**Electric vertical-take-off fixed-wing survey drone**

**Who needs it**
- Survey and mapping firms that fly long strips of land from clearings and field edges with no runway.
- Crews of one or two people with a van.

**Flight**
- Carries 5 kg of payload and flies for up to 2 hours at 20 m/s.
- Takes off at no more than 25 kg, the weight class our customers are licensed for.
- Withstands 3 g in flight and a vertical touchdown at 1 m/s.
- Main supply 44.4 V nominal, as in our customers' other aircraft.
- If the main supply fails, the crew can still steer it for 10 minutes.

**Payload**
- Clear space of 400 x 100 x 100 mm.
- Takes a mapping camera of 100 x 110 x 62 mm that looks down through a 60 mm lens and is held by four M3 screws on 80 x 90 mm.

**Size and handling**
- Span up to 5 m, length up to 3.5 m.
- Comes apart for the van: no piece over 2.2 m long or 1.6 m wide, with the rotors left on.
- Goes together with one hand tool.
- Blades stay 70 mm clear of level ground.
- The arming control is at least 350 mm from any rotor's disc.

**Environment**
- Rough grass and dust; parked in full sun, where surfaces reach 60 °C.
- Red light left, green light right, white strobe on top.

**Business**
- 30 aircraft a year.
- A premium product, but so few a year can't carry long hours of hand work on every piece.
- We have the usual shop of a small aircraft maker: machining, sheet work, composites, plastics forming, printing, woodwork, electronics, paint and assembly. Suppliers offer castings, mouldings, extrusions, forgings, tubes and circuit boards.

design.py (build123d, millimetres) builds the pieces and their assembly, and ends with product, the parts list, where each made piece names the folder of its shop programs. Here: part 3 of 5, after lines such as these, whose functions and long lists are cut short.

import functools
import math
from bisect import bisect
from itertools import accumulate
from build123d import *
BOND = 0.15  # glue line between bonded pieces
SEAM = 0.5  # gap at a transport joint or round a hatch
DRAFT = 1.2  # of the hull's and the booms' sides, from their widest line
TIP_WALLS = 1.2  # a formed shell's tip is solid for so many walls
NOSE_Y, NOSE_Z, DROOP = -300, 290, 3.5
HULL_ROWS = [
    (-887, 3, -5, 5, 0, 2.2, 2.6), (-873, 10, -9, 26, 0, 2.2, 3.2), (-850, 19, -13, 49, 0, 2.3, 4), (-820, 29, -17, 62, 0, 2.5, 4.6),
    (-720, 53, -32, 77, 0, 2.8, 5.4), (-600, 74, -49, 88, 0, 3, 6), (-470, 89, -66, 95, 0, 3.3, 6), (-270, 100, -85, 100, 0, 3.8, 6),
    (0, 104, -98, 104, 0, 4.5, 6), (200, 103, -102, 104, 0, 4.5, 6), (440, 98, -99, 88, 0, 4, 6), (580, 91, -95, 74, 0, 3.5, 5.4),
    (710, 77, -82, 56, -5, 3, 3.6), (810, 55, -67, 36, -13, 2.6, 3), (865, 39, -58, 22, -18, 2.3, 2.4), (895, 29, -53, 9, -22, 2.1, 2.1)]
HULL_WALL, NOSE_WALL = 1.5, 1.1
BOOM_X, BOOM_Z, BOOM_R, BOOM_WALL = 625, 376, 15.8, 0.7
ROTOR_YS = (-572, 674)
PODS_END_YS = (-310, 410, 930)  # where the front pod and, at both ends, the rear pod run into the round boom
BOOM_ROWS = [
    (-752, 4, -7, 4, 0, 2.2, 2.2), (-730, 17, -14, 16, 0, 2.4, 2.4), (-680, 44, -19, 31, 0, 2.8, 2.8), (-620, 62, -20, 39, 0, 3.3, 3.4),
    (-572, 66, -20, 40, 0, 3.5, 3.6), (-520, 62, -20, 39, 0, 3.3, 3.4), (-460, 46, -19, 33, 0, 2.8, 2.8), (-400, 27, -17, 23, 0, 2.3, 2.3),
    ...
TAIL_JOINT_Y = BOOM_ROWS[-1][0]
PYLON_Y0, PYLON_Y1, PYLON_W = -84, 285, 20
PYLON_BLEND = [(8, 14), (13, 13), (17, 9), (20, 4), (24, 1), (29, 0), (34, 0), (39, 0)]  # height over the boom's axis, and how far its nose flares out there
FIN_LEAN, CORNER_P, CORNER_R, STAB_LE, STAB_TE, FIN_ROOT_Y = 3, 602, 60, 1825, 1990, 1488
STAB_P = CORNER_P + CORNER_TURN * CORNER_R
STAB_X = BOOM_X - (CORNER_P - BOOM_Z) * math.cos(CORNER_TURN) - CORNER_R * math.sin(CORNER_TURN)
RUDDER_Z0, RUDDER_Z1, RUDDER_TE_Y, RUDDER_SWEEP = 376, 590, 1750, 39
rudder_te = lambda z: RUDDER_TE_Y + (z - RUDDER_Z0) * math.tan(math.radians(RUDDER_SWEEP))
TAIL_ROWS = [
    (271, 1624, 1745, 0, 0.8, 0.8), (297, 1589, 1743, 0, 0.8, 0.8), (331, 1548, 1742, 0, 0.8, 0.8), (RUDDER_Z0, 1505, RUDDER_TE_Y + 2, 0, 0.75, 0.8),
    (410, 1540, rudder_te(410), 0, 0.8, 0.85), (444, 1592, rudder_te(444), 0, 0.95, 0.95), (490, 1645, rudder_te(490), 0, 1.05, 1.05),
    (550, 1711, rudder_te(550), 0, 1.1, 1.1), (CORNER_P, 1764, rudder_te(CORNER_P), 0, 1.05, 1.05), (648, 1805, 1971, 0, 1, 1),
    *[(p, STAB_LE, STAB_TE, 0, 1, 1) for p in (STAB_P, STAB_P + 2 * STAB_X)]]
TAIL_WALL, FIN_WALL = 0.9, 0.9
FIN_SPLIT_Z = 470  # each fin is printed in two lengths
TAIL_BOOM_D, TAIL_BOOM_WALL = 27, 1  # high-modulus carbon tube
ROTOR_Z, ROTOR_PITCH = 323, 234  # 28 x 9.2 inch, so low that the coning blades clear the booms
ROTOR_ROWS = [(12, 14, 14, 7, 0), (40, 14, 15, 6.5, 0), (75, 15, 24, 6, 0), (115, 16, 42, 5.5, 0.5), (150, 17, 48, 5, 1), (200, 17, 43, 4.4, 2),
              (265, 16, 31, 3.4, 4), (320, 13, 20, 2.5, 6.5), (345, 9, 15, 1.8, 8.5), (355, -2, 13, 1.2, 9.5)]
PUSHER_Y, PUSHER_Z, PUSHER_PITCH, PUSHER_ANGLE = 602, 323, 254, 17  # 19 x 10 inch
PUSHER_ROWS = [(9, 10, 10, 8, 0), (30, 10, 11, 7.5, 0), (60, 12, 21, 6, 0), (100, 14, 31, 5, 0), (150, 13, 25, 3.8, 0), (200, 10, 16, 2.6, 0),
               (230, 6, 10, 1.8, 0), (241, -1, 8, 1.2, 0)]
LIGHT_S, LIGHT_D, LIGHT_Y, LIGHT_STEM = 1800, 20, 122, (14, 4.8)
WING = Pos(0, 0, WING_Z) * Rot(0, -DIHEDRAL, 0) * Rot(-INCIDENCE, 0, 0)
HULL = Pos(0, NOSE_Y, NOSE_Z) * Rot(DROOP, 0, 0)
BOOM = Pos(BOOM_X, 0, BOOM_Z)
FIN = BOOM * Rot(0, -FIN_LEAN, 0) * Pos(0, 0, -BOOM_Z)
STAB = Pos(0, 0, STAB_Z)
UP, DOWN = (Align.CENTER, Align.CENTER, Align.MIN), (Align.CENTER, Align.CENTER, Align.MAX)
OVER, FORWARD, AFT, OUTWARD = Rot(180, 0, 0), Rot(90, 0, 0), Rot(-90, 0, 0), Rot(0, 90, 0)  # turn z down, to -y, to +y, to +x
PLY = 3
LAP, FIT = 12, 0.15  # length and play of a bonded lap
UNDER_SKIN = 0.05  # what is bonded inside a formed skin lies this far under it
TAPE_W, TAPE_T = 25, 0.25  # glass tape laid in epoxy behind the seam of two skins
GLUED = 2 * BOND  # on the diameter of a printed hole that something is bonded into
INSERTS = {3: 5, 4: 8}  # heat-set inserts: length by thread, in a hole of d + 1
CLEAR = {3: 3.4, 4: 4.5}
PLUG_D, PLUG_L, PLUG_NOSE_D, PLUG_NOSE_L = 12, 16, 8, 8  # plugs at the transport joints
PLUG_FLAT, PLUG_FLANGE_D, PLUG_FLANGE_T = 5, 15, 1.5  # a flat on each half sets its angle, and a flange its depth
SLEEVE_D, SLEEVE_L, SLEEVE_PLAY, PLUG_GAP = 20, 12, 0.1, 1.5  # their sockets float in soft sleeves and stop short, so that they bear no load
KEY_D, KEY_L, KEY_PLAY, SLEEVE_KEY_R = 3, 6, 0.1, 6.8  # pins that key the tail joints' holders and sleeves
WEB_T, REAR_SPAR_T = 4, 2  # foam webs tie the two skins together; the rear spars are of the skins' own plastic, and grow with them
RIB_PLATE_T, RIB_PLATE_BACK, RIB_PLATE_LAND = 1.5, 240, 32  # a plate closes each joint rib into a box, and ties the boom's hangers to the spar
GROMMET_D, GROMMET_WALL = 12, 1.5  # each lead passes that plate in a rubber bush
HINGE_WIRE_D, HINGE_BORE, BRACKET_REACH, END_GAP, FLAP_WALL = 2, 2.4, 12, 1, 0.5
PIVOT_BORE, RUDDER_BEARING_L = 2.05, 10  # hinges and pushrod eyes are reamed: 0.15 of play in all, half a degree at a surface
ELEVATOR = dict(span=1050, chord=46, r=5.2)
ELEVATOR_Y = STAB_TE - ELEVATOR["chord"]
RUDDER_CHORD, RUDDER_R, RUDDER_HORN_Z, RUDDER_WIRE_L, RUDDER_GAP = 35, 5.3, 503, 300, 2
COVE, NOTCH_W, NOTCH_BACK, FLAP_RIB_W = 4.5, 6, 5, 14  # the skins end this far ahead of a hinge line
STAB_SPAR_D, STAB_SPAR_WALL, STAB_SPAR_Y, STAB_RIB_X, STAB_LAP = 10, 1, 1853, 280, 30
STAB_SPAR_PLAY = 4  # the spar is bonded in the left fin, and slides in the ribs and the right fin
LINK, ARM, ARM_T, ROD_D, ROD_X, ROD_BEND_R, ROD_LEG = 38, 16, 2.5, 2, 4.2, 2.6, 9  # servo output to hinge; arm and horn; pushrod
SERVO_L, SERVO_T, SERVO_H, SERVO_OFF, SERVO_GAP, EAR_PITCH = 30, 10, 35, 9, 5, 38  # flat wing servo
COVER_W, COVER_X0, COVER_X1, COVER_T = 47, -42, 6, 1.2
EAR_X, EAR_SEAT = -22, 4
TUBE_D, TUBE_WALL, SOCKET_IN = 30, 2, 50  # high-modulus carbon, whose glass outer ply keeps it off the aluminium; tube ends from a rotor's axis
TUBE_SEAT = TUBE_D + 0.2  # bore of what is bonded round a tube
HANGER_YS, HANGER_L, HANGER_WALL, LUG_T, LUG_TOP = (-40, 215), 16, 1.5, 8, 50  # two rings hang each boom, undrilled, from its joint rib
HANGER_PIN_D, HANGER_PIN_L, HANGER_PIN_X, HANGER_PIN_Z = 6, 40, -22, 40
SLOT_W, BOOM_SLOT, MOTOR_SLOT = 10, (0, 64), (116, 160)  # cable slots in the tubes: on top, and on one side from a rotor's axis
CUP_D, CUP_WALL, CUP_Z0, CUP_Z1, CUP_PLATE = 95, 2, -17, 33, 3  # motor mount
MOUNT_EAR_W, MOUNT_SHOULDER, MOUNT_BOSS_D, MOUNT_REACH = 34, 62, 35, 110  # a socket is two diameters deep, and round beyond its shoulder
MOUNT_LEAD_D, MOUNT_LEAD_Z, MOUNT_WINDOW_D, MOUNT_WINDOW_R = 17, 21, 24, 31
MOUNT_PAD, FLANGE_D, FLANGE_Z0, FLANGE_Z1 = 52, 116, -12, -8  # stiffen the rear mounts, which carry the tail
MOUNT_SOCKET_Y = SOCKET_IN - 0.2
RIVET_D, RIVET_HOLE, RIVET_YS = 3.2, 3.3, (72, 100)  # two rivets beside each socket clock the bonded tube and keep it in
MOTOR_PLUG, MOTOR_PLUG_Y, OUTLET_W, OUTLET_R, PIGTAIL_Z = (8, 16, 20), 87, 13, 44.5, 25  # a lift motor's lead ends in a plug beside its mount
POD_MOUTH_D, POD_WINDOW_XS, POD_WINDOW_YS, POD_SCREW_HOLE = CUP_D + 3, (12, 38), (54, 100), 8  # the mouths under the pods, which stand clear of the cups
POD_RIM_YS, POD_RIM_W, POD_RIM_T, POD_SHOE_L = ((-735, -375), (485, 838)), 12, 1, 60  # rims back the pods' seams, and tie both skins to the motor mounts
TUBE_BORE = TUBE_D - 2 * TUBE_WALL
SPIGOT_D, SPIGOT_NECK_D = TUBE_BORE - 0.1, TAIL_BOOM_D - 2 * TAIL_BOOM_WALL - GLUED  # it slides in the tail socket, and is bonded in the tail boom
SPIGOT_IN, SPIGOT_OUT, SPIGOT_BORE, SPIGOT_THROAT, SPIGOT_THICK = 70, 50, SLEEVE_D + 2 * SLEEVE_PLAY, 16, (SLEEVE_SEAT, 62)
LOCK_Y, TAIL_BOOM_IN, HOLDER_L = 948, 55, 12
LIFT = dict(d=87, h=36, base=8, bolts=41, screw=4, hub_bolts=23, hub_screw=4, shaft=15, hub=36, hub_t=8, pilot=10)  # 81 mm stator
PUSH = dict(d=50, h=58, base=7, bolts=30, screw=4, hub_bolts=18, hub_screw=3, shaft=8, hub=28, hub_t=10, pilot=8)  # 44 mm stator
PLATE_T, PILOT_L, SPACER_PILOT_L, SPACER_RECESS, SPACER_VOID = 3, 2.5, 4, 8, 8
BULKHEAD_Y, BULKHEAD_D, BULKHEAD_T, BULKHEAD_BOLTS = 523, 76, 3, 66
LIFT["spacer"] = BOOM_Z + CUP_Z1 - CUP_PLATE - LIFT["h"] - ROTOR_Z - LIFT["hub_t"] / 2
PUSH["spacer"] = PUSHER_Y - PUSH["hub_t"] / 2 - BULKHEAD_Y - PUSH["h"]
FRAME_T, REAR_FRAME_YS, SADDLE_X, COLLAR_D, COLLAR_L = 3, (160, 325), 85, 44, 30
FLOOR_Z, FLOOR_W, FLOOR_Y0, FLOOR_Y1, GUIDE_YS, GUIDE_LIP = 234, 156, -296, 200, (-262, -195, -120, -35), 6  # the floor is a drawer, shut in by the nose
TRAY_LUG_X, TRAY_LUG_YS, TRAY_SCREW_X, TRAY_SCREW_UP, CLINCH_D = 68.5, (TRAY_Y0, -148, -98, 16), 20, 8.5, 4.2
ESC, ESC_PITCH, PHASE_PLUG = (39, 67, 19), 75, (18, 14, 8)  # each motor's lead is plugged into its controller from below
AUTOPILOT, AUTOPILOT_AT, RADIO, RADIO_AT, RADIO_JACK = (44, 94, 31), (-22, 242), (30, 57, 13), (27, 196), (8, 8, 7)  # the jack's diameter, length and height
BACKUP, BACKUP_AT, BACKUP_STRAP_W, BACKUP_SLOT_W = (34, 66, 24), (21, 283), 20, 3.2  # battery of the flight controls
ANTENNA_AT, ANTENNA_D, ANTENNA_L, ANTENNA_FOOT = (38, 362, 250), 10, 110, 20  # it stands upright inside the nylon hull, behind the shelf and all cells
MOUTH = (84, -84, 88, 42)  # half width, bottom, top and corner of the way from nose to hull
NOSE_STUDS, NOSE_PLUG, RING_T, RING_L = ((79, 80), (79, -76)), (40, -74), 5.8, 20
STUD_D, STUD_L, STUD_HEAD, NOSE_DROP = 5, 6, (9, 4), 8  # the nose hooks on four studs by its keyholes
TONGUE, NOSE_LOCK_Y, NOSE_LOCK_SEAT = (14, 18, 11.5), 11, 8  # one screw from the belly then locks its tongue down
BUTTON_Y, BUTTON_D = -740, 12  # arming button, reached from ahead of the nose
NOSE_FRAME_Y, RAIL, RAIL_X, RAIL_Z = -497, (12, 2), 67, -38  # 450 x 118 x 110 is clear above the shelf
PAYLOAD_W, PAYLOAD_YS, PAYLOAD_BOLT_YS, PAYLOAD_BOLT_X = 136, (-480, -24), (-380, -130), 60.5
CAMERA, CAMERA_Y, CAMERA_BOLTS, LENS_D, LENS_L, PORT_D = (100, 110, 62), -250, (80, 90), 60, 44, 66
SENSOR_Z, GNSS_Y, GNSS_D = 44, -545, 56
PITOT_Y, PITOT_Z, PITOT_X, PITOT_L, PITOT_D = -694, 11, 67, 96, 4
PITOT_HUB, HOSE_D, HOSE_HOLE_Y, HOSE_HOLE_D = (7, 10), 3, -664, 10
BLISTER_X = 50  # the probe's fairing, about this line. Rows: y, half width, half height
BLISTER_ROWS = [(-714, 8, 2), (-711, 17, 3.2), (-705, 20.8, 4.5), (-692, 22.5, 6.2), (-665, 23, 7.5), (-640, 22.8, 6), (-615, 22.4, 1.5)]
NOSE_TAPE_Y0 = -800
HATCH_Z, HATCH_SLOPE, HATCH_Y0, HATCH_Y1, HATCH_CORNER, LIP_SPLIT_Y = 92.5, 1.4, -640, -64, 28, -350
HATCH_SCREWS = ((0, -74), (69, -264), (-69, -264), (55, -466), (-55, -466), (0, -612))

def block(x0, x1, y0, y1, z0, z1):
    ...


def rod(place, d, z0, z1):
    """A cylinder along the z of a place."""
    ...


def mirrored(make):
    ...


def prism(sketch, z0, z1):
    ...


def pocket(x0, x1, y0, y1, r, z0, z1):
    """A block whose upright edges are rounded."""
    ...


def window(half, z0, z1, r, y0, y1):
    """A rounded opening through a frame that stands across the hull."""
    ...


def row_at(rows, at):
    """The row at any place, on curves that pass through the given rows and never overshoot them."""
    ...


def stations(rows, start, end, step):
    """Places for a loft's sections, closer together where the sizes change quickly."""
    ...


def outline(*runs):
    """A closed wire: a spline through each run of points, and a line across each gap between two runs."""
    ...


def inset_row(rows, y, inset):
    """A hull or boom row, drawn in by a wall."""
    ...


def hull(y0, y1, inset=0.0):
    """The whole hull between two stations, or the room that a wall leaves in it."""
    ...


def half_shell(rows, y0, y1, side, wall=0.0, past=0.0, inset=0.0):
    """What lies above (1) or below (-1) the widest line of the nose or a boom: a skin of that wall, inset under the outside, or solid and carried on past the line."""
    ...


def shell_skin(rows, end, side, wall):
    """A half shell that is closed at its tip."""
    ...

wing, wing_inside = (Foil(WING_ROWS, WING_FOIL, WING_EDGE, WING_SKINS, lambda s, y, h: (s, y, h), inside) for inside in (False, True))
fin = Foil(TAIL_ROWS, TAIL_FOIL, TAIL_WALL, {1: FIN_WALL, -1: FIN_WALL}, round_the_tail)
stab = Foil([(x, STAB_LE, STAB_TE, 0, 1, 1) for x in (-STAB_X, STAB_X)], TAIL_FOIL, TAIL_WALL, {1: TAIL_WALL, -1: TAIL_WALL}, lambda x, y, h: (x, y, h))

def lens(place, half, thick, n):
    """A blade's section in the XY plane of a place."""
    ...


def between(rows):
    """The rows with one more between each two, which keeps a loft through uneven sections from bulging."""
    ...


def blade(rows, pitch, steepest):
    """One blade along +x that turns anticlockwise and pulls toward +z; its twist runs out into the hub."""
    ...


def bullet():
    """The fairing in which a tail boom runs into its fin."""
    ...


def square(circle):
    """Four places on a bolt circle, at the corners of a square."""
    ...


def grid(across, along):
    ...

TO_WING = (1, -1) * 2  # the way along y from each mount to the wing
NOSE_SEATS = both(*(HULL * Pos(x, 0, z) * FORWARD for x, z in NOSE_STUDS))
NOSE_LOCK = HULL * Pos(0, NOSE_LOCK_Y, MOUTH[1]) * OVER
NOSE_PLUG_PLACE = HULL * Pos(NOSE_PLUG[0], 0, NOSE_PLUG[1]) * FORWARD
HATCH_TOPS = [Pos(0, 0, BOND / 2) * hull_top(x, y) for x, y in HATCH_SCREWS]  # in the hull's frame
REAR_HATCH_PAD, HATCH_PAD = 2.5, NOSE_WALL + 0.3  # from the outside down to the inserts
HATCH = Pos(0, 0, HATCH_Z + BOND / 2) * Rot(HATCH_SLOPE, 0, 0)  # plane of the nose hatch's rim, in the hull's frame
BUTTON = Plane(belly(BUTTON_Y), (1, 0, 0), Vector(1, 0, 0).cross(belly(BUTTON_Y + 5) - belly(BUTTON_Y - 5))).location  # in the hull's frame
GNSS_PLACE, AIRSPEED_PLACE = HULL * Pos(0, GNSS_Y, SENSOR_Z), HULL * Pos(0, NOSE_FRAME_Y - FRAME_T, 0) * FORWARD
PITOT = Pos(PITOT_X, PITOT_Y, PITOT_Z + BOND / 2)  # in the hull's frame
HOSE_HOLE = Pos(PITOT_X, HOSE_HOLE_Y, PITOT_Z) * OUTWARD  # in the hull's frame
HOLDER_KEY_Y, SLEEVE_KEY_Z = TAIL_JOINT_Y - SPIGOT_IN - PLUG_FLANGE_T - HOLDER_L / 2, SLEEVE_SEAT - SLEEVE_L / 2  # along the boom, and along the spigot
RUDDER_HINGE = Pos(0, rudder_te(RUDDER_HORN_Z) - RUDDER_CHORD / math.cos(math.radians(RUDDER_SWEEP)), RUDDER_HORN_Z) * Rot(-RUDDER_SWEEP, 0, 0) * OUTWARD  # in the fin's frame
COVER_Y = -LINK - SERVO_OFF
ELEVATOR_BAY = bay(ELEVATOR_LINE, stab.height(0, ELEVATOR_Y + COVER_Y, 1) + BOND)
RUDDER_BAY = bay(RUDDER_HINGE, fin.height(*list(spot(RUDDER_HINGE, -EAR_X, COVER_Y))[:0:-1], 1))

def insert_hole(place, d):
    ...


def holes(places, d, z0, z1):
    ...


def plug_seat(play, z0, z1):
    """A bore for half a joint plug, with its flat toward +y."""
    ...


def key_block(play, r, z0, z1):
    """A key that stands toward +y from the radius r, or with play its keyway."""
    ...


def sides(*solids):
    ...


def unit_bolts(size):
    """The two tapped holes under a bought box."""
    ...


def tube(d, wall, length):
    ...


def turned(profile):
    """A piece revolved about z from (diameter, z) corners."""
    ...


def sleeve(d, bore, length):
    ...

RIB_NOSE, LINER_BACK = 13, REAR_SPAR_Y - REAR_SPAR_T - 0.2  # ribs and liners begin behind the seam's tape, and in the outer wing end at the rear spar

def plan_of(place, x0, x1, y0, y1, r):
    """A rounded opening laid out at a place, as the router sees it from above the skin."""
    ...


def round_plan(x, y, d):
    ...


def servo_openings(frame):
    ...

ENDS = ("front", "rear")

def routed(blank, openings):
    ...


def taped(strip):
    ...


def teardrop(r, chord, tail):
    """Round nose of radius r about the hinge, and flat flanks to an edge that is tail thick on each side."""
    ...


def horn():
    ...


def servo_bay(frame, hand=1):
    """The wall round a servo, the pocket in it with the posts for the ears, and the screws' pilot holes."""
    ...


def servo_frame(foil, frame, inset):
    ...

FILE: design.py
def make_elevator_servo_frame():
    return servo_frame(stab, ELEVATOR_BAY, STAB_INSET)


def make_servo_cover():
    """x runs along the chord, y along the servo's output."""
    with BuildPart() as cover:
        add(pocket(-COVER_W / 2, COVER_W / 2, COVER_X0, COVER_X1, 2.5, -SERVO_T / 2 - COVER_T, -SERVO_T / 2 - 0.1))
        with Locations((0, EAR_X, -SERVO_T / 2 - 0.5)):
            with GridLocations(EAR_PITCH, 0, 2, 1):
                Cylinder(3.5, SERVO_T / 2 - 0.5, align=UP)
        add([pocket(-SERVO_OFF - 9, SERVO_OFF + 9, -2.25, 2.25, 2, -10, 0), *(rod(Pos(x * EAR_PITCH / 2, EAR_X, 0), d, -10, top) for x in (-1, 1) for d, top in ((2.5, 0), (4.6, -EAR_SEAT)))],
            mode=Mode.SUBTRACT)
    return cover.part


PUSHROD = [(-LINK / 2, ROD_X - ROD_LEG, 0), (-LINK / 2, ROD_X, 0), (LINK / 2, ROD_X, 0), (LINK / 2, ROD_X - ROD_LEG, 0)]


def make_pushrod():
    with BuildPart() as pushrod:
        with BuildLine() as path:
            FilletPolyline(*PUSHROD, radius=ROD_BEND_R)
        with BuildSketch(Plane(PUSHROD[0], z_dir=(0, 1, 0))):
            Circle(ROD_D / 2)
        sweep(path=path.wire())
    return pushrod.part


# ---------------------------------------------------------------- tail
STAB_HALF, STAB_REAR_SPAR_Y, STAB_INSET = STAB_X - 2 * BOND, ELEVATOR_Y - BRACKET_REACH, TAIL_WALL + UNDER_SKIN


def stab_openings(side):
    half = ELEVATOR["span"] / 2 + END_GAP
    return {**(servo_openings(ELEVATOR_BAY) if side < 0 else {}), "elevator": plan_of(Pos(0, 0), -half, half, ELEVATOR_Y - COVE, STAB_TE + 6, 1.6)}


def stab_skin(side):
    return routed(stab.skin(-STAB_HALF, STAB_HALF, side), stab_openings(side).values())


def make_stabiliser_upper_skin():
    return stab_skin(1)


def make_stabiliser_lower_skin():
    return stab_skin(-1)


def make_stabiliser_tape():
    return taped(stab.tape(STAB_LAP + 2 - STAB_X, STAB_X - STAB_LAP - 2))


STAB_SPAR_L = round(2 * STAB_X) - 4  # of the rear spar; the tube is shorter by its play


def make_stabiliser_spar():
    return tube(STAB_SPAR_D, STAB_SPAR_WALL, STAB_SPAR_L - STAB_SPAR_PLAY)


def make_stabiliser_rear_spar():
    with BuildPart() as spar:
        with BuildSketch():
            Rectangle(STAB_SPAR_L, 2 * stab.height(0, STAB_REAR_SPAR_Y, 1, STAB_INSET))
        extrude(amount=REAR_SPAR_T)
    return spar.part


def make_stabiliser_rib():
    with BuildPart() as rib:
        with BuildSketch():
            add(Face(outline(*(stab.run(0, side, STAB_INSET, RIB_NOSE, STAB_REAR_SPAR_Y - REAR_SPAR_T - 0.2)[::side] for side in (1, -1)))))
            with Locations((STAB_SPAR_Y, 0)):
                Circle(STAB_SPAR_D / 2 + 0.1, mode=Mode.SUBTRACT)
            with Locations((ELEVATOR_Y + COVER_Y - 4, 0)):
                SlotOverall(40, 7, mode=Mode.SUBTRACT)
        extrude(amount=PLY)
    return rib.part


def beside_rudder(y0, y1, margin):
    """A slab along the rudder's hinge, between its two ends."""
    return (RUDDER_HINGE * block(-400, 400, y0, y1, -30, 30)).intersect(block(-40, 40, 1400, 2100, RUDDER_Z0 - margin, RUDDER_Z1 + margin)).solids()[0]


def rudder_cove():
    nose = rod(RUDDER_HINGE * OUTWARD, 2 * RUDDER_R + 1.4, -300, 300).intersect(block(-40, 40, 1400, 2100, RUDDER_Z0 - RUDDER_GAP, RUDDER_Z1 + RUDDER_GAP)).solids()[0]
    return [nose, beside_rudder(-3.6, 80, RUDDER_GAP)]


RUDDER_WIRE = RUDDER_HINGE * Pos((RUDDER_HORN_Z - (RUDDER_Z0 + RUDDER_Z1) / 2) / math.cos(math.radians(RUDDER_SWEEP)), 0, 0)
RUDDER_SLEEVE = ((RUDDER_Z1 - RUDDER_Z0) / 2 + 0.3) / math.cos(math.radians(RUDDER_SWEEP))  # half its length


def fin_lap(inset, z0, z1):
    """The spigot between foot and fin; it runs along the rudder's hinge, as the fin slides on."""
    lean, top = math.tan(math.radians(RUDDER_SWEEP)), FIN_SPLIT_Z + LAP
    section = Face(fin.section(top, inset, 6 * inset, rudder_te(top) - 58 - 2 * inset))
    return Solid.extrude(Pos(0, (z0 - top) * lean, z0 - top) * section, (0, (z1 - z0) * lean, z1 - z0))

def make_left_fin_foot():
    axis = Pos(0, FIN_ROOT_Y, BOOM_Z) * AFT
    ribs = [beside_rudder(-8, 80, 14), rod(axis, TAIL_BOOM_D + 2.6, -1, TAIL_BOOM_IN + 3), block(-20, 20, 1400, 2100, FIN_SPLIT_Z - 3, FIN_SPLIT_Z + 2)]
    with BuildPart() as foot:
        add(fin.solid(TAIL_ROWS[0][0], FIN_SPLIT_Z - 0.1, step=12))
        add([bullet(), fin_lap(FIN_WALL + FIT, FIN_SPLIT_Z - 2, FIN_SPLIT_Z + LAP)])
        add(fin.solid(TAIL_ROWS[0][0] + 2, FIN_SPLIT_Z + 1, FIN_WALL, 4, step=12).cut(*ribs), mode=Mode.SUBTRACT)
        add(rudder_cove(), mode=Mode.SUBTRACT)
        add([fin_lap(FIN_WALL + FIT + 1, FIN_SPLIT_Z - 4, FIN_SPLIT_Z + LAP + 1), rod(axis, TAIL_BOOM_D + GLUED, -1, TAIL_BOOM_IN + 0.2), rod(axis, 18, 0, 110),
             rod(RUDDER_WIRE * OUTWARD, HINGE_WIRE_D + GLUED, -100, RUDDER_WIRE_L / 2 + 0.3)], mode=Mode.SUBTRACT)
    return foot.part


def make_right_fin_foot():
    return mirrored(make_left_fin_foot)


def make_left_fin():
    wall, room, pilots = servo_bay(RUDDER_BAY, -1)
    back, socket = STAB_REAR_SPAR_Y - REAR_SPAR_T - 2 * BOND, FIN.inverse() * STAB * Pos(STAB_X, STAB_SPAR_Y, 0) * OUTWARD
    ribs = [beside_rudder(-8, 80, 14), wall, rod(RUDDER_WIRE * OUTWARD, 6, -260, 0)]
    with BuildPart() as upper:
        add(fin.solid(FIN_SPLIT_Z + 0.1, STAB_P, step=9))
        add(fin.solid(STAB_P - 0.01, STAB_P + STAB_LAP, STAB_INSET, 3, back))
        add(fin.solid(FIN_SPLIT_Z - 1, STAB_P - 3, FIN_WALL, 4, step=9).cut(*ribs), mode=Mode.SUBTRACT)
        add(fin.solid(STAB_P - 4, STAB_P + STAB_LAP + 1, STAB_INSET + 1.2, STAB_SPAR_Y - STAB_LE + 8, back - 2), mode=Mode.SUBTRACT)
        add(room.cut(RUDDER_BAY * block(-60, 60, -90, 0, SERVO_T / 2 + 0.6, 50)), mode=Mode.SUBTRACT)
        add([*rudder_cove(), RUDDER_HINGE * block(-2.5, 2.5, -9, 0, -12, -2)], mode=Mode.SUBTRACT)
        add([*pilots, RUDDER_BAY * block(-12, 0, COVER_Y - 8, COVER_Y + 8, -1, 5), rod(socket, STAB_SPAR_D + GLUED, -STAB_LAP - 1, -1.5),
             rod(RUDDER_WIRE * OUTWARD, HINGE_WIRE_D + GLUED, -300, 0)], mode=Mode.SUBTRACT)
    return upper.part


def make_right_fin():
    return mirrored(make_left_fin)


def make_left_rudder():
    along = lambda r, chord, tail: RUDDER_HINGE * Solid.extrude((Plane.YZ.offset(-250) * teardrop(r, chord, tail)).face(), (500, 0, 0))
    with BuildPart() as rudder:
        add(along(RUDDER_R, RUDDER_CHORD, 0.5))
        add(block(-20, 20, 1400, 2100, RUDDER_Z0, RUDDER_Z1), mode=Mode.INTERSECT)
        add(along(RUDDER_R - FIN_WALL, RUDDER_CHORD - 8, 0.6).intersect(block(-20, 20, 1400, 2100, RUDDER_Z0 + 6, RUDDER_Z1 - 6)).solids(), mode=Mode.SUBTRACT)
        add(rod(RUDDER_WIRE * OUTWARD, 4.5, -RUDDER_SLEEVE, RUDDER_SLEEVE))  # takes the end play
        add(RUDDER_HINGE * horn().cut(rod(OUTWARD, 2 * RUDDER_R - 1, -5, 5)))
        add([rod(RUDDER_WIRE * OUTWARD, PIVOT_BORE, -250, 250), rod(RUDDER_WIRE * OUTWARD, HINGE_BORE, RUDDER_BEARING_L - RUDDER_SLEEVE, RUDDER_SLEEVE - RUDDER_BEARING_L),
             rod(RUDDER_HINGE * Pos(0, 7, 0) * OUTWARD, 5, -250, 250)], mode=Mode.SUBTRACT)  # a bearing at each end of the hinge, and the powder's way out
    return rudder.part


def make_right_rudder():
    return mirrored(make_left_rudder)


TAIL_BOOM_L = FIN_ROOT_Y + TAIL_BOOM_IN - TAIL_JOINT_Y - SEAM


def make_tail_boom():
    return tube(TAIL_BOOM_D, TAIL_BOOM_WALL, TAIL_BOOM_L)


SPIGOT_L = SPIGOT_IN + SPIGOT_OUT
SPIGOT_LOCK, SPIGOT_KEY = (Pos(0, 0, z) * FORWARD for z in (LOCK_Y - TAIL_JOINT_Y + SPIGOT_IN, SLEEVE_KEY_Z))


def make_tail_spigot():
    with BuildPart() as spigot:
        add(turned([(SPIGOT_BORE, 0), (SPIGOT_D - 2, 0), (SPIGOT_D, 1), (SPIGOT_D, SPIGOT_IN + SEAM), (SPIGOT_NECK_D, SPIGOT_IN + SEAM), (SPIGOT_NECK_D, SPIGOT_L - 1),
                    (SPIGOT_NECK_D - 2, SPIGOT_L), (SPIGOT_BORE, SPIGOT_L), (SPIGOT_BORE, SPIGOT_THICK[1]), (SPIGOT_THROAT, SPIGOT_THICK[1]), (SPIGOT_THROAT, SPIGOT_THICK[0]),
                    (SPIGOT_BORE, SPIGOT_THICK[0])]))
        add([rod(SPIGOT_LOCK, 4, 0, 20), rod(SPIGOT_KEY, KEY_D + KEY_PLAY, 0, 20)], mode=Mode.SUBTRACT)
    return spigot.part


HOLDER_KEY_R = TUBE_D / 2 - KEY_L - 0.1


def make_socket_holder():
    """It is pushed down the tail socket until the end of its keyway meets the pin there."""
    with BuildPart() as holder:
        add(sleeve(TUBE_BORE - GLUED, PLUG_NOSE_D, HOLDER_L))
        add([plug_seat(SLEEVE_PLAY, -1, HOLDER_L + 1), key_block(KEY_PLAY, HOLDER_KEY_R, (HOLDER_L - KEY_D) / 2, HOLDER_L + 1)], mode=Mode.SUBTRACT)
    return holder.part


def make_plug_sleeve():
    with BuildPart() as piece:
        Cylinder(SLEEVE_D / 2, SLEEVE_L, align=UP)
        add([plug_seat(SLEEVE_PLAY, -1, SLEEVE_L + 1), key_block(KEY_PLAY, SLEEVE_KEY_R, -1, SLEEVE_L + 1)], mode=Mode.SUBTRACT)
    return piece.part


# ---------------------------------------------------------------- booms and drives
def boom_openings(side):
    if side < 0:
        windows = {f"window for the {end} plug": plan_of(Pos(0, y), *POD_WINDOW_XS, *sorted(toward * v for v in POD_WINDOW_YS), 6) for end, y, toward in zip(ENDS, ROTOR_YS, TO_WING)}
        return {**{f"mouth of the {end} pod": round_plan(0, y, POD_MOUTH_D) for end, y in zip(ENDS, ROTOR_YS)}, **windows}
    lugs = {f"{end} hanger": plan_of(Pos(0, y), -LUG_T / 2 - 3, LUG_T / 2 + 3, -HANGER_L / 2 - 2, HANGER_L / 2 + 2, 3.2) for end, y in zip(ENDS, HANGER_YS)}
    screws = {f"{end} motor screw {k}": round_plan(p.position.X, y + p.position.Y, POD_SCREW_HOLE) for end, y in zip(ENDS, ROTOR_YS) for k, p in enumerate(square(LIFT["bolts"]), 1)}
    return {**screws, "lock screw": round_plan(0, LOCK_Y, POD_SCREW_HOLE), **lugs, "cable slot": plan_of(Pos(0, 0), -SLOT_W / 2, SLOT_W / 2, *BOOM_SLOT, 4)}


def boom_skin(side):
    return routed(shell_skin(BOOM_ROWS, TAIL_JOINT_Y, side, BOOM_WALL), boom_openings(side).values())


def make_boom_upper_skin():
    return boom_skin(1)


def make_boom_lower_skin():
    return boom_skin(-1)


def pod_rim(k):
    """Behind the seam on one side of a pod: a lap for both skins, and a shelf with a shoe that is bonded to the motor's cup. Turned over, it serves the other side."""
    pod = ((BOOM_ROWS[0][0] + TIP_WALLS * BOOM_WALL, PODS_END_YS[0]), PODS_END_YS[1:])[k]
    cup, ys = Pos(0, ROTOR_YS[k], 0), [ROTOR_YS[k] + POD_SHOE_L / 6 * i for i in range(-3, 4)]
    with BuildPart() as rim:
        add(rod(cup, CUP_D + GLUED + 2 * POD_RIM_T, -POD_RIM_W / 2, 0))
        add(block(0, CUP_D, ys[0], ys[-1], -POD_RIM_W, 0), mode=Mode.INTERSECT)
        with BuildSketch():
            add(Face(outline([(inset_row(BOOM_ROWS, y, BOOM_WALL + BOND + POD_RIM_T * 0.6)[1], y, 0) for y in ys], [(0, ys[-1], 0)], [(0, ys[0], 0)])))
        extrude(amount=POD_RIM_T * 0.6, dir=(0, 0, -1))
        add(rod(cup, CUP_D + GLUED, -POD_RIM_W, 1), mode=Mode.SUBTRACT)
        add(half_shell(BOOM_ROWS, *pod, -1, POD_RIM_T, inset=BOOM_WALL + BOND).intersect(block(0, CUP_D, *POD_RIM_YS[k], -POD_RIM_W / 2, 1)).solids())
        mirror(about=Plane.XY)
    return rim.part


def make_front_pod_rim():
    return pod_rim(0)


def make_rear_pod_rim():
    return pod_rim(1)


BOOM_TUBE_YS, SOCKET_TUBE_YS = (ROTOR_YS[0] + SOCKET_IN, ROTOR_YS[1] - SOCKET_IN), (ROTOR_YS[1] + SOCKET_IN, TAIL_JOINT_Y)
BOOM_TUBE_ENDS, SOCKET_TUBE_ENDS = list(zip(ROTOR_YS, TO_WING)), [(ROTOR_YS[1], 1)]  # a mount's y, and the way that the tube leaves it


def slot_plan(ys):
    return plan_of(Pos(0, 0), -SLOT_W / 2, SLOT_W / 2, *sorted(ys), 4.5)


def side_slots(ends):
    return [slot_plan([y + end * v for v in MOTOR_SLOT]) for y, end in ends]


def rivet_seats(ends):
    """On the side away from the slots, where the boom's bending strains nothing."""
    return [Pos(-MOUNT_EAR_W / 2, y + end * v, 0) * Rot(0, -90, 0) for y, end in ends for v in RIVET_YS]


def slotted_tube(ys, ends, *on_top):
    with BuildPart() as piece:
        add(Pos(0, ys[0], 0) * AFT * tube(TUBE_D, TUBE_WALL, ys[1] - ys[0]))
        add([*(prism(plan, 0, 20) for plan in on_top), *(OUTWARD * prism(plan, 0, 20) for plan in side_slots(ends)), *holes(rivet_seats(ends), RIVET_HOLE, -8, 0)], mode=Mode.SUBTRACT)
    return piece.part


def make_boom_tube():
    return slotted_tube(BOOM_TUBE_YS, BOOM_TUBE_ENDS, slot_plan(BOOM_SLOT))


def make_tail_socket():
    return slotted_tube(SOCKET_TUBE_YS, SOCKET_TUBE_ENDS, round_plan(0, LOCK_Y, CLEAR[4]), round_plan(0, HOLDER_KEY_Y, KEY_D + KEY_PLAY))


def hanger_plan():
    with BuildSketch() as plan:
        Circle(TUBE_SEAT / 2 + HANGER_WALL)
        with BuildSketch():
            Rectangle(LUG_T, LUG_TOP, align=(Align.CENTER, Align.MIN))
        fillet(plan.vertices().filter_by_position(Axis.Y, TUBE_D / 2, TUBE_D), 4.2)
        chamfer(plan.vertices().group_by(Axis.Y)[-1], 1)
    return plan.sketch


HANGER_EYE = Pos(LUG_T / 2, HANGER_PIN_Z, HANGER_L / 2) * OUTWARD


def make_boom_hanger():
    """A ring that is bonded round the boom tube, and a lug that is bonded and pinned into the joint rib."""
    with BuildPart() as hanger:
        extrude(hanger_plan(), HANGER_L)
        add([rod(Pos(), TUBE_SEAT, -1, HANGER_L + 1), rod(HANGER_EYE, HANGER_PIN_D + 0.05, -LUG_T - 1, 1)], mode=Mode.SUBTRACT)
    return hanger.part


def make_left_pylon():
    """In the boom's frame: a fairing round the hangers' lugs and the leads, whose foot blends into the boom."""
    chord = PYLON_Y1 - PYLON_Y0
    with BuildPart() as pylon:
        for z, flare in PYLON_BLEND:
            with BuildSketch(Plane.XY.offset(z)):
                with BuildLine():
                    Spline((0, PYLON_Y0 - flare), (PYLON_W / 2 - 1.5, PYLON_Y0 - flare + 30), (PYLON_W / 2, PYLON_Y0 + 0.3 * chord), (PYLON_W / 2 - 1.5, PYLON_Y0 + 0.8 * chord), (1, PYLON_Y1),
                           tangents=((1, 0), (-0.25, 1)), tangent_scalars=(0.3, 1))
                    Line((1, PYLON_Y1), (0, PYLON_Y1))
                    mirror(about=Plane.YZ)
                make_face()
        loft()
        Box(PYLON_W + 4, 2 * chord, 100, mode=Mode.INTERSECT)  # trims the blend's feather edge
        add([BOOM.inverse() * WING * wing.solid(BOOM_X - 25, BOOM_X + 25, -BOND - 0.05, 0.3, 340), Pos(0, 0, BOND) * half_shell(BOOM_ROWS, -100, 310, 1, past=2)], mode=Mode.SUBTRACT)
        add([pocket(-LUG_T / 2 - 2, LUG_T / 2 + 2, y0 - 2, y1 + 2, 3, 0, 60) for y0, y1 in (BOOM_SLOT, *((y - HANGER_L / 2, y + HANGER_L / 2) for y in HANGER_YS))], mode=Mode.SUBTRACT)
    return pylon.part


def make_right_pylon():
    return mirrored(make_left_pylon)


def mount_plan(ends, d=CUP_D, reach=MOUNT_REACH):
    """A disc with a boss toward each of its ends (1 aft, -1 forward), cut off at a reach."""
    with BuildSketch() as plan:
        Circle(d / 2)
        with Locations(*[(0, end * MOUNT_REACH / 2) for end in ends]):
            RectangleRounded(MOUNT_EAR_W, MOUNT_REACH, 1)
        fillet([v for v in plan.vertices() if abs(v.Y) < d / 2 and abs(abs(v.X) - MOUNT_EAR_W / 2) < 0.01], 9)
        if reach < MOUNT_REACH:
            Rectangle(2 * d, 2 * reach, mode=Mode.INTERSECT)
    return plan.sketch


def mount_levels(ends):
    """Plans from the top down, each with the height at which it ends."""
    bosses = mount_plan(ends)
    if len(ends) == 1:
        return [(round_plan(0, 0, CUP_D), -CUP_Z0), (bosses, CUP_Z0)]
    return [(mount_plan(ends, reach=MOUNT_PAD), -CUP_Z0), (bosses, FLANGE_Z1), (mount_plan(ends, FLANGE_D), FLANGE_Z0), (bosses, CUP_Z0)]


MOUNT_WINDOWS = [(MOUNT_WINDOW_R, 0), (0, MOUNT_WINDOW_R), (-MOUNT_WINDOW_R, 0), (0, -MOUNT_WINDOW_R), (0, 0)]


def lead_way(end):
    """Outside the hole in a cup through which the motor's plug is passed."""
    return Rot(0, 0, 45 * end) * Pos(CUP_D / 2, 0, MOUNT_LEAD_Z) * OUTWARD


def motor_mount(ends):
    """A cup round the motor, with a socket for a tube at one end or at both; the first end points to the wing."""
    with BuildPart() as mount:
        top = CUP_Z1
        for plan, z in mount_levels(ends):
            extrude(Plane.XY.offset(z) * plan, top - z, dir=(0, 0, 1))
            top = z
        with Locations((0, 0, CUP_Z0)):
            Cylinder(CUP_D / 2 - CUP_WALL, CUP_Z1 - CUP_PLATE - CUP_Z0, align=UP, mode=Mode.SUBTRACT)
        with Locations(*MOUNT_WINDOWS):
            Cylinder(MOUNT_WINDOW_D / 2, CUP_Z1 + 1, align=UP, mode=Mode.SUBTRACT)
        add(holes(square(LIFT["bolts"]), CLEAR[4], 0, 40), mode=Mode.SUBTRACT)
        for turn in (AFT if end > 0 else FORWARD for end in ends):
            add([rod(turn, TUBE_SEAT, MOUNT_SOCKET_Y, 120), turn * Pos(0, 0, MOUNT_SHOULDER) * tube(MOUNT_BOSS_D + 20, 10, 60)], mode=Mode.SUBTRACT)
        add([rod(lead_way(ends[0]), MOUNT_LEAD_D, -6, 2), *holes(rivet_seats([(0, end) for end in ends]), RIVET_HOLE, -8, 1)], mode=Mode.SUBTRACT)
    return mount.part


def make_front_motor_mount():
    return motor_mount((1,))


def make_rear_motor_mount():
    return motor_mount((-1, 1))


BULKHEAD_VENTS = [(21, 0), (0, 21), (-21, 0), (0, -21)]


def make_pusher_bulkhead():
    with BuildPart() as bulkhead:
        with BuildSketch():
            Circle(BULKHEAD_D / 2)
            Circle(6, mode=Mode.SUBTRACT)
            with Locations(*square(PUSH["bolts"])):
                Circle(CLEAR[4] / 2, mode=Mode.SUBTRACT)
            with Locations(*square(BULKHEAD_BOLTS)):
                Circle(CLEAR[3] / 2, mode=Mode.SUBTRACT)
            with Locations(*BULKHEAD_VENTS):
                Circle(7.5, mode=Mode.SUBTRACT)
        extrude(amount=BULKHEAD_T)
    return bulkhead.part


def spacer_profile(drive):
    """z = 0 lies on the propeller, which a pilot centres; the motor's own pilot enters the other end."""
    d, pilot, top = drive["hub"] - 2, drive["pilot"], drive["spacer"]
    return [(0, -SPACER_PILOT_L), (pilot - 1.1, -SPACER_PILOT_L), (pilot - 0.1, 0.5 - SPACER_PILOT_L), (pilot - 0.1, 0), (d - 1, 0), (d, 0.5), (d, top - 0.5), (d - 1, top),
            (pilot + 0.7, top), (pilot + 0.1, top - 0.3), (pilot + 0.1, top - SPACER_RECESS), (0, top - SPACER_RECESS)]


def hub_piece(blank, drive):
    with BuildPart() as piece:
        add(blank)
        add(holes(square(drive["hub_bolts"]), CLEAR[drive["hub_screw"]], -10, drive["spacer"] + 1), mode=Mode.SUBTRACT)
    return piece.part


SPACER_VOIDS = [Rot(0, 0, 45) * p for p in square(LIFT["hub_bolts"])]


def make_rotor_spacer():
    with BuildPart() as spacer:
        add(hub_piece(turned(spacer_profile(LIFT)), LIFT))
        add(holes(SPACER_VOIDS, SPACER_VOID, -10, LIFT["spacer"] + 1), mode=Mode.SUBTRACT)
    return spacer.part


def make_pusher_spacer():
    return hub_piece(turned(spacer_profile(PUSH)), PUSH)


def hub_plate(drive):
    return hub_piece(tube(drive["hub"] - 2, (drive["hub"] - 2 - drive["pilot"]) / 2, PLATE_T), drive)


def make_rotor_plate():
    return hub_plate(LIFT)


def make_pusher_plate():
    return hub_plate(PUSH)


# ---------------------------------------------------------------- nose
NOSE_INSET = NOSE_WALL + 0.1


@functools.cache
def nose_shell(side):
    return shell_skin(HULL_ROWS, -SEAM, side, NOSE_WALL)


def hatch_half_width(y):
    """Where the plane of the hatch's rim comes out of the nose."""
    _, half, _, top, _, n, _ = row_at(HULL_ROWS, y)
    z = HATCH_Z + y * math.tan(math.radians(HATCH_SLOPE))
    return (half - math.tan(math.radians(DRAFT)) * z) * (1 - (z / top) ** n) ** (1 / n)


def hatch_corners(grow=0.0):
    """Start, middle and end of the arcs that round the hatch's rear and front corners on the left; each runs out past the rim."""
    arcs, r = [], HATCH_CORNER
    for end, inward in ((HATCH_Y1, -1), (HATCH_Y0, 1)):
        x = hatch_half_width(end + inward * r / 2) - 0.6 * r
        arcs.append([(x + (r + grow) * math.sin(a), end + inward * (r - (r + grow) * math.cos(a))) for a in (0, math.pi / 6, math.pi / 3)])
    return arcs


def hatch_trim(grow=0.0):
    rear, front = hatch_corners(grow)
    with BuildSketch() as plan:
        with BuildLine():
            Line((0, rear[0][1]), rear[0])
            ThreePointArc(*rear)
            Polyline(rear[2], (110, rear[2][1] - 50), (110, front[2][1] + 120), front[2])
            ThreePointArc(*front[::-1])
            Line(front[0], (0, front[0][1]))
            mirror(about=Plane.YZ)
        make_face()
    return plan.sketch


def hatch_plan(grow, corner=0.0):
    """The hatch from above, grown by a margin."""
    ys = [HATCH_Y0 - 10 + (HATCH_Y1 - HATCH_Y0 + 20) * k / 12 for k in range(13)]
    with BuildSketch() as plan:
        add(Face(outline(*([(side * (hatch_half_width(y) + grow), y) for y in ys[::side]] for side in (1, -1)))))
        add(hatch_trim(grow), mode=Mode.INTERSECT)
        if corner:
            fillet([v for v in plan.vertices() if HATCH_Y0 + 2 < v.Y < HATCH_Y1 - 2], corner)
    return plan.sketch


def nose_opening():
    return hatch_plan(SEAM + 0.3, 6.5)


def make_nose_upper_skin():
    with BuildPart() as skin:
        add(nose_shell(1))
        add([prism(nose_opening(), 40, 120), rod(HOSE_HOLE, HOSE_HOLE_D, -20, 10)], mode=Mode.SUBTRACT)
    return skin.part


def make_nose_lower_skin():
    with BuildPart() as skin:
        add(nose_shell(-1))
        add([prism(round_plan(0, CAMERA_Y, PORT_D), -120, 0), rod(BUTTON, BUTTON_D + GLUED, -5, 5)], mode=Mode.SUBTRACT)
    return skin.part


def nose_tape():
    """Behind the seam of the two skins, on the left."""
    def across(y, inset):
        _, half, bottom, top, _, above, below = inset_row(HULL_ROWS, y, inset)
        zs = [TAPE_W / 4 * k for k in range(-2, 3)]
        return [((half - math.tan(math.radians(DRAFT)) * abs(z)) * (1 - (z / high) ** n) ** (1 / n), y, z) for z in zs for high, n in [(top, above) if z > 0 else (bottom, below)]]

    return Solid.make_loft([outline(across(y, NOSE_INSET), across(y, NOSE_INSET + TAPE_T)[::-1]) for y in stations(HULL_ROWS, NOSE_TAPE_Y0, -RING_L - 2, 16)])


def make_left_nose_tape():
    with BuildPart() as tape:
        add(nose_tape())
        add(rod(HOSE_HOLE, HOSE_HOLE_D, -20, 10), mode=Mode.SUBTRACT)
    return tape.part


def make_right_nose_tape():
    return mirrored(nose_tape)


def make_nose_hatch():
    into = HATCH.inverse()
    with BuildPart() as hatch:
        add(into * Pos(0, 0, BOND / 2) * nose_shell(1))
        add(prism(hatch_trim(), 0, 40), mode=Mode.INTERSECT)
        add(holes([into * p for p in HATCH_TOPS], CLEAR[3], -4, 2), mode=Mode.SUBTRACT)
    return hatch.part


def hatch_lip(y0, y1):
    tops = [p for p in HATCH_TOPS if y0 < p.position.Y < y1]
    with BuildPart() as lip:
        add(prism(hatch_plan(8), 50, 120).cut(prism(hatch_plan(-9), 40, 130).cut(*holes(tops, 24, -15, 5), block(-12, 12, HATCH_Y0, HATCH_SCREWS[-1][1], 30, 140))))
        add(block(-120, 120, y0, y1, 0, 130), mode=Mode.INTERSECT)
        add(hull(y0 - 2, y1 + 2, NOSE_INSET), mode=Mode.INTERSECT)
        add(hull(y0 - 3, y1 + 3, NOSE_INSET + 1.4).cut(*holes(tops, 8, -HATCH_PAD - 9, 0)), mode=Mode.SUBTRACT)
        add(holes(tops, 4, -HATCH_PAD - INSERTS[3] - 2.5, 1), mode=Mode.SUBTRACT)
    return lip.part


def make_front_hatch_lip():
    return hatch_lip(HATCH_Y0 - 10, LIP_SPLIT_Y - 0.1)


def make_rear_hatch_lip():
    return hatch_lip(LIP_SPLIT_Y + 0.1, HATCH_Y1 + 10)


def rail_seats(y0, y1):
    """Ledges under the two rails' top legs."""
    leg, wall = RAIL
    ledge = block(RAIL_X - leg, 110, y0, y1, RAIL_Z - leg - 4, RAIL_Z - wall - 0.1)
    return sides(ledge.cut(block(RAIL_X - wall - 0.2, RAIL_X + 0.2, y0 - 1, y1 + 1, RAIL_Z - leg - 0.2, 0)))


def keyway(place, d):
    """The way that something on the hull's face takes through the ring as the nose drops."""
    with BuildSketch() as slot:
        with Locations((0, -NOSE_DROP / 2)):
            SlotCenterToCenter(NOSE_DROP, d, rotation=90)
    return place * prism(slot.sketch, -1, RING_T + 1)


def make_nose_ring():
    half, low, high, corner = MOUTH
    into, (wide, long, thick) = HULL.inverse(), TONGUE
    studs = [into * p for p in NOSE_SEATS]
    with BuildPart() as ring:
        add(hull(-RING_L, 0, NOSE_INSET))
        room = hull(-RING_L - 1, -RING_T, NOSE_INSET + 1.5).fuse(window(half, low, high, corner, -RING_T - 1, 1))
        lugs = sides(block(FLOOR_W / 2 - 16, 110, -RING_T, 2, FLOOR_Z - NOSE_Z - 5, FLOOR_Z - NOSE_Z + 7))  # they shut the battery floor in
        add(room.cut(*rail_seats(-RING_L - 2, -1), *lugs, *holes(studs, 22, -2, RING_T), block(-wide / 2, wide / 2, -RING_T - 6, 2, -110, low + thick)), mode=Mode.SUBTRACT)
        add(block(-wide / 2, wide / 2, -1, long, low, low + thick))
        add([*(keyway(p, STUD_D + 0.3) for p in studs), *holes([p * Pos(0, -NOSE_DROP, 0) for p in studs], STUD_HEAD[0] + 0.6, -1, RING_T + 1),
             keyway(into * NOSE_PLUG_PLACE, PLUG_D + 2), insert_hole(into * NOSE_LOCK, 4)], mode=Mode.SUBTRACT)
    return ring.part


GNSS_BOLTS, AIRSPEED = [Pos(0, y, 0) for y in (-16, 16)], (24, 34, 12)


def make_nose_frame():
    """The payload bay's front wall, with the shelf for the satellite receiver."""
    y0, into = NOSE_FRAME_Y - FRAME_T, HULL.inverse()
    joggle = lambda wall: sides(block(row_at(HULL_ROWS, y0)[1] - 2 - wall, 120, y0 - 1, NOSE_FRAME_Y + 14, -TAPE_W / 2 - 1 - wall, TAPE_W / 2 + 1 + wall))
    with BuildPart() as wall:
        add(hull(y0, NOSE_FRAME_Y + 12, NOSE_INSET))
        add(hull(NOSE_FRAME_Y, NOSE_FRAME_Y + 13, NOSE_INSET + 1.5).cut(*rail_seats(NOSE_FRAME_Y - 1, NOSE_FRAME_Y + 14), *joggle(2)), mode=Mode.SUBTRACT)
        add([block(-120, 120, y0 - 1, NOSE_FRAME_Y + 14, SENSOR_Z + 16, 120), *sides(Pos(45, 0, 0) * window(26, -26, 34, 12, y0 - 1, NOSE_FRAME_Y + 1))], mode=Mode.SUBTRACT)
        add(joggle(0), mode=Mode.SUBTRACT)  # the flange steps in over the seam's tape
        add(pocket(-16, 16, GNSS_Y - 24, y0 + 1, 0.9, SENSOR_Z - PLY, SENSOR_Z))
        with BuildSketch(Plane.YZ.offset(10), Plane.YZ.offset(-12)):
            Polygon((y0 + 1, SENSOR_Z - 1), (GNSS_Y - 10, SENSOR_Z - 1), (y0 + 1, SENSOR_Z - 24), align=None)
        extrude(amount=2)
        add(holes([into * GNSS_PLACE * p for p in GNSS_BOLTS] + [into * AIRSPEED_PLACE * p for p in unit_bolts(AIRSPEED)], CLEAR[3], -5, 1), mode=Mode.SUBTRACT)
    return wall.part


RAIL_YS = (NOSE_FRAME_Y + 1, -RING_T - 1)


def make_left_payload_rail():
    """An angle about its heel, with the top leg pointing inboard."""
    leg, wall = RAIL
    with BuildPart() as rail:
        with BuildSketch(Plane.XZ.offset(-RAIL_YS[0])):
            Polygon((0, 0), (-leg, 0), (-leg, -wall), (-wall, -wall), (-wall, -leg), (0, -leg), align=None)
        extrude(amount=RAIL_YS[1] - RAIL_YS[0], dir=(0, 1, 0))
        add(holes([Pos(PAYLOAD_BOLT_X - RAIL_X, y, 0) for y in PAYLOAD_BOLT_YS], CLINCH_D, -wall - 1, 1), mode=Mode.SUBTRACT)
    return rail.part


def make_right_payload_rail():
    return mirrored(make_left_payload_rail)

def make_payload_shelf():
    with BuildPart() as shelf:
        with BuildSketch():
            with Locations((0, sum(PAYLOAD_YS) / 2)):
                RectangleRounded(PAYLOAD_W, PAYLOAD_YS[1] - PAYLOAD_YS[0], 6)
            with Locations(*[(x * PAYLOAD_BOLT_X, y) for x in (-1, 1) for y in PAYLOAD_BOLT_YS], *[Pos(0, CAMERA_Y) * p for p in grid(*CAMERA_BOLTS)]):
                Circle(CLEAR[3] / 2, mode=Mode.SUBTRACT)
            with Locations((0, CAMERA_Y)):
                Circle(LENS_D / 2 + 2, mode=Mode.SUBTRACT)
            with Locations((0, CAMERA_Y - 145), (0, CAMERA_Y + 140)):
                RectangleRounded(84, 130, 20, mode=Mode.SUBTRACT)
        extrude(amount=PLY)
    return shelf.part


def make_pitot_fairing():
    """The blister on the nose that holds the probe and covers its hoses."""
    sections = [lens(Pos(BLISTER_X, y, PITOT.position.Z) * FORWARD, half, 2 * high, 4) for y, half, high in between(BLISTER_ROWS)]
    hub = PITOT_HUB[0] / 2 + BOND
    with BuildPart() as blister:
        add(Solid.make_loft(sections))
        add(hull(BLISTER_ROWS[0][0] - 10, BLISTER_ROWS[-1][0] + 10, -BOND), mode=Mode.SUBTRACT)
        add([rod(PITOT * AFT, PITOT_D + GLUED, -40, 1), rod(PITOT * AFT, 2 * hub, 0, 100), PITOT * block(-20, 0, PITOT_HUB[1], 40, 0.3 - hub, hub - 0.3)], mode=Mode.SUBTRACT)
    return blister.part


# ---------------------------------------------------------------- bought units
BEARING_W = 5


def bearing_d(drive):
    return drive["shaft"] + 9


def motor_base(drive):
    """z = 0 is the mounting face."""
    with BuildPart() as base:
        with BuildSketch():
            Circle(drive["d"] / 2 - 3)
            with PolarLocations(drive["d"] / 2 - 2, 4):
                Circle(drive["d"] * 0.16, mode=Mode.SUBTRACT)
        extrude(amount=drive["base"])
        Cylinder(bearing_d(drive) / 2 + 2, drive["h"] - 9, align=UP)
        if drive is LIFT:
            add(Rot(0, 0, 45) * block(drive["d"] / 2 - 6, OUTLET_R, -OUTLET_W / 2, OUTLET_W / 2, 1, drive["base"] - 0.5))  # rigid outlet: it carries the lead over the bell's rim
        add([rod(Pos(), bearing_d(drive), -1, 80), *holes(square(drive["bolts"]), drive["screw"], -1, drive["base"] + 1)], mode=Mode.SUBTRACT)
    return base.part


def motor_windings(drive):
    with BuildPart() as stator:
        with BuildSketch(Plane.XY.offset(drive["base"] + 2)):
            Circle(drive["d"] / 2 - 3)
            Circle(bearing_d(drive) / 2 + 2, mode=Mode.SUBTRACT)
            with PolarLocations(drive["d"] / 2 - 3, 24 if drive is LIFT else 12):
                Rectangle(drive["d"] * 0.28, 1.6, mode=Mode.SUBTRACT)
        extrude(amount=drive["h"] - drive["base"] - 11)
    return stator.part


def motor_bearing(drive):
    return tube(bearing_d(drive), 4.48, BEARING_W)


def bearing_zs(drive):
    return (2, drive["h"] - 9 - BEARING_W)


def motor_bell(drive):
    d, h = drive["d"], drive["h"]
    with BuildPart() as bell:
        add(turned([(0, 1.5), (drive["shaft"], 1.5), (drive["shaft"], h - 8.8), (drive["hub"] - 2, h - 8), (drive["hub"] - 2, h - 5), (d - 5, h - 5), (d - 5, drive["base"] + 1),
                    (d, drive["base"] + 1), (d, h - 4), (d - 4, h - 2), (drive["hub"] - 2, h - 2), (drive["hub"] - 2, h), (drive["pilot"], h), (drive["pilot"], h + PILOT_L), (0, h + PILOT_L)]))
        with Locations((0, 0, h - 3)):
            with PolarLocations((d + drive["hub"]) / 4 - 2, 6, 15):
                Cylinder((d - drive["hub"]) / 4 - 3, 6, mode=Mode.SUBTRACT)
        add(holes(square(drive["hub_bolts"]), drive["hub_screw"], h - 7.5, h + 1), mode=Mode.SUBTRACT)
    return bell.part


def propeller(drive, rows, pitch, steepest):
    with BuildPart() as prop:
        Cylinder(drive["hub"] / 2, drive["hub_t"])
        with PolarLocations(0, 2):
            add(blade(rows, pitch, steepest))
        add([rod(Pos(), drive["pilot"], -10, 10), *holes(square(drive["hub_bolts"]), drive["hub_screw"] + 0.2, -10, 10)], mode=Mode.SUBTRACT)
    return prop.part


def make_ccw_rotor():
    return propeller(LIFT, ROTOR_ROWS, ROTOR_PITCH, 20)


def make_cw_rotor():
    return mirrored(make_ccw_rotor)


def make_pusher_propeller():
    return propeller(PUSH, PUSHER_ROWS, PUSHER_PITCH, 32)


def make_servo_case():
    """z is the output's axis, and z = 0 the middle of its arm."""
    with BuildPart() as case:
        with Locations((0, -SERVO_OFF, -SERVO_GAP)):
            Box(SERVO_T, SERVO_L, SERVO_H, align=DOWN)
        fillet(case.edges().filter_by(Axis.Z), 1)
        with BuildSketch(Plane.YZ):
            with Locations((-SERVO_OFF, EAR_X)):
                SlotCenterToCenter(EAR_PITCH, 7)
                with GridLocations(EAR_PITCH, 0, 2, 1):
                    Circle(1.25, mode=Mode.SUBTRACT)
        extrude(amount=1, both=True)
        add(rod(Pos(), 6.1, -SERVO_GAP - 8, 0), mode=Mode.SUBTRACT)
    return case.part


def make_servo_output():
    with BuildPart() as output:
        with BuildSketch(Plane.XY.offset(-ARM_T / 2)):
            with Locations((ARM / 2, 0)):
                SlotCenterToCenter(ARM, 5.6)
            with Locations((ARM, 0)):
                Circle(PIVOT_BORE / 2, mode=Mode.SUBTRACT)
        extrude(amount=ARM_T)
        add([rod(Pos(), 9, -SERVO_GAP + 0.2, ARM_T / 2), rod(Pos(), 6, -SERVO_GAP - 7.8, 0), rod(Pos(), 4.5, 0, ARM_T / 2 + 1.3)])
    return output.part


def make_rod_clip():
    return tube(6, 2.04, 0.8)


def motor_plug_half(*lengths):
    """Lengths of (inset, z0, z1); z = 0 is where the two halves meet."""
    wide, high, _ = MOTOR_PLUG
    return [pocket(inset - wide / 2, wide / 2 - inset, inset - high / 2, high / 2 - inset, 3 - inset, z0, z1) for inset, z0, z1 in lengths]


def make_motor_socket():
    body, mouth = motor_plug_half((0, -MOTOR_PLUG[2], 0), (0.95, -8.2, 1))
    with BuildPart() as socket:
        add(body)
        add(mouth, mode=Mode.SUBTRACT)
    return socket.part


def make_motor_plug():
    with BuildPart() as plug:
        add(motor_plug_half((0, 0, MOTOR_PLUG[2]), (1, -8, 1)))
    return plug.part


def make_rivet():
    """A blind rivet as set, with its broken mandrel."""
    grip = (MOUNT_EAR_W - TUBE_D) / 2 + TUBE_WALL
    return turned([(0, -grip - 4.5), (2.9, -grip - 4.5), (3.5, -grip - 3.2), (4.6, -grip - 1.3), (RIVET_D, -grip - 0.1), (RIVET_D, 0), (6.7, 0), (6.7, 0.45), (4.3, 1.1), (0, 1.3)])


def make_plug_socket():
    """z = 0 is where the two halves meet; the plug comes from +z."""
    return turned([(0, -PLUG_L), (PLUG_D, -PLUG_L), (PLUG_D, -PLUG_GAP), (PLUG_NOSE_D + 2, -PLUG_GAP), (PLUG_NOSE_D + 0.1, -PLUG_GAP - 1), (PLUG_NOSE_D + 0.1, -PLUG_NOSE_L - PLUG_GAP),
                   (0, -PLUG_NOSE_L - PLUG_GAP)])


def make_plug():
    return turned([(0, -PLUG_NOSE_L), (PLUG_NOSE_D - 1, -PLUG_NOSE_L), (PLUG_NOSE_D, -PLUG_NOSE_L + 0.5), (PLUG_NOSE_D, 0), (PLUG_D, 0), (PLUG_D, PLUG_L), (0, PLUG_L)])


def keyed(half, face, toward):
    """Half a plug of a wing or tail joint: a flange behind its face, and from there a flat along its body."""
    back = face + toward * PLUG_FLANGE_T
    with BuildPart() as piece:
        add([half, Pos(0, 0, min(face, back)) * tube(PLUG_FLANGE_D, 2, PLUG_FLANGE_T)])
        add(block(-10, 10, PLUG_FLAT, 10, *sorted((back, toward * 2 * PLUG_L))), mode=Mode.SUBTRACT)
    return piece.part


def make_light():
    with BuildPart() as light:
        Sphere(LIGHT_D / 2)
        split(bisect_by=Plane.XY)
        Cylinder(LIGHT_STEM[0] / 2, LIGHT_STEM[1], align=DOWN)
    return light.part


def unit_box(size, r=2):
    with BuildPart() as unit:
        Box(*size, align=UP)
        fillet(unit.edges().filter_by(Axis.Z), r)
        add(holes(unit_bolts(size), 3, -1, 7), mode=Mode.SUBTRACT)
    return unit.part


def make_autopilot():
    with BuildPart() as pilot:
        add(unit_box((*AUTOPILOT[:2], 14), 4))
        Box(38, 38, AUTOPILOT[2], align=UP)  # the damped inertial unit
        with Locations((0, 0, 14)):
            with GridLocations(13, 62, 3, 2):
                Box(10, 5, 4, align=UP)  # keyed sockets
    return pilot.part


def make_radio():
    d, long, high = RADIO_JACK
    with BuildPart() as radio:
        add([unit_box(RADIO), rod(Pos(0, RADIO[1] / 2, high) * AFT, d, 0, long)])
    return radio.part


def make_grommet():
    """Its flange lies under z = 0."""
    bore, seat, flange = GROMMET_D - 2 * GROMMET_WALL, GROMMET_D - 0.1, GROMMET_D + 4
    return turned([(bore, -GROMMET_WALL), (flange, -GROMMET_WALL), (flange, 0), (seat, 0), (seat, RIB_PLATE_T + GROMMET_WALL), (bore, RIB_PLATE_T + GROMMET_WALL)])


def make_antenna():
    return turned([(0, 0), (ANTENNA_D - 1, 0), (ANTENNA_D, 0.5), (ANTENNA_D, ANTENNA_FOOT + 10), (ANTENNA_D - 3, ANTENNA_L - 2), (ANTENNA_D - 6, ANTENNA_L), (0, ANTENNA_L)])


def make_backup_battery():
    with BuildPart() as pack:
        Box(*BACKUP, align=UP)
        fillet(pack.edges(), 2)
    return pack.part


def make_gnss():
    with BuildPart() as puck:
        Cylinder(GNSS_D / 2, 16, align=UP)
        fillet(puck.edges().group_by(Axis.Z)[-1], 6)
        add(holes(GNSS_BOLTS, 3, -1, 7), mode=Mode.SUBTRACT)
    return puck.part


def make_camera():
    with BuildPart() as camera:
        Box(*CAMERA, align=UP)
        fillet(camera.edges().filter_by(Axis.Z), 6)
        Cylinder(LENS_D / 2, LENS_L, align=DOWN)
        add([*holes(grid(*CAMERA_BOLTS), 3, -1, 7), rod(Pos(), LENS_D - 10, -LENS_L - 1, -LENS_L + 4)], mode=Mode.SUBTRACT)
    return camera.part


def make_esc():
    with BuildPart() as esc:
        with BuildSketch():
            RectangleRounded(ESC[0], ESC_PITCH + 8, 3)
            with GridLocations(0, ESC_PITCH, 1, 2):
                Circle(CLEAR[3] / 2, mode=Mode.SUBTRACT)
        extrude(amount=2)
        Box(*ESC, align=UP)
        with Locations((0, 0, ESC[2])):
            with GridLocations(5, 0, 7, 1):
                Box(3, ESC[1], 8, mode=Mode.SUBTRACT)  # fins
        Box(PHASE_PLUG[0] + 1, PHASE_PLUG[1], ESC[2], align=UP)
        add(Pos(0, 0, ESC[2]) * phase_plug_nose(), mode=Mode.SUBTRACT)  # the motor's socket
    return esc.part


def phase_plug_nose(grip=0.0):
    """grip: how far the plug's sprung contacts press into the socket on each side."""
    return pocket(-7 - grip, 7 + grip, -3 - grip, 3 + grip, 2 + grip, -8, 1)


def make_phase_plug():
    wide, long, high = PHASE_PLUG
    with BuildPart() as plug:
        add([pocket(-wide / 2, wide / 2, -long / 2, long / 2, 2, 0, high), phase_plug_nose(0.02)])
    return plug.part
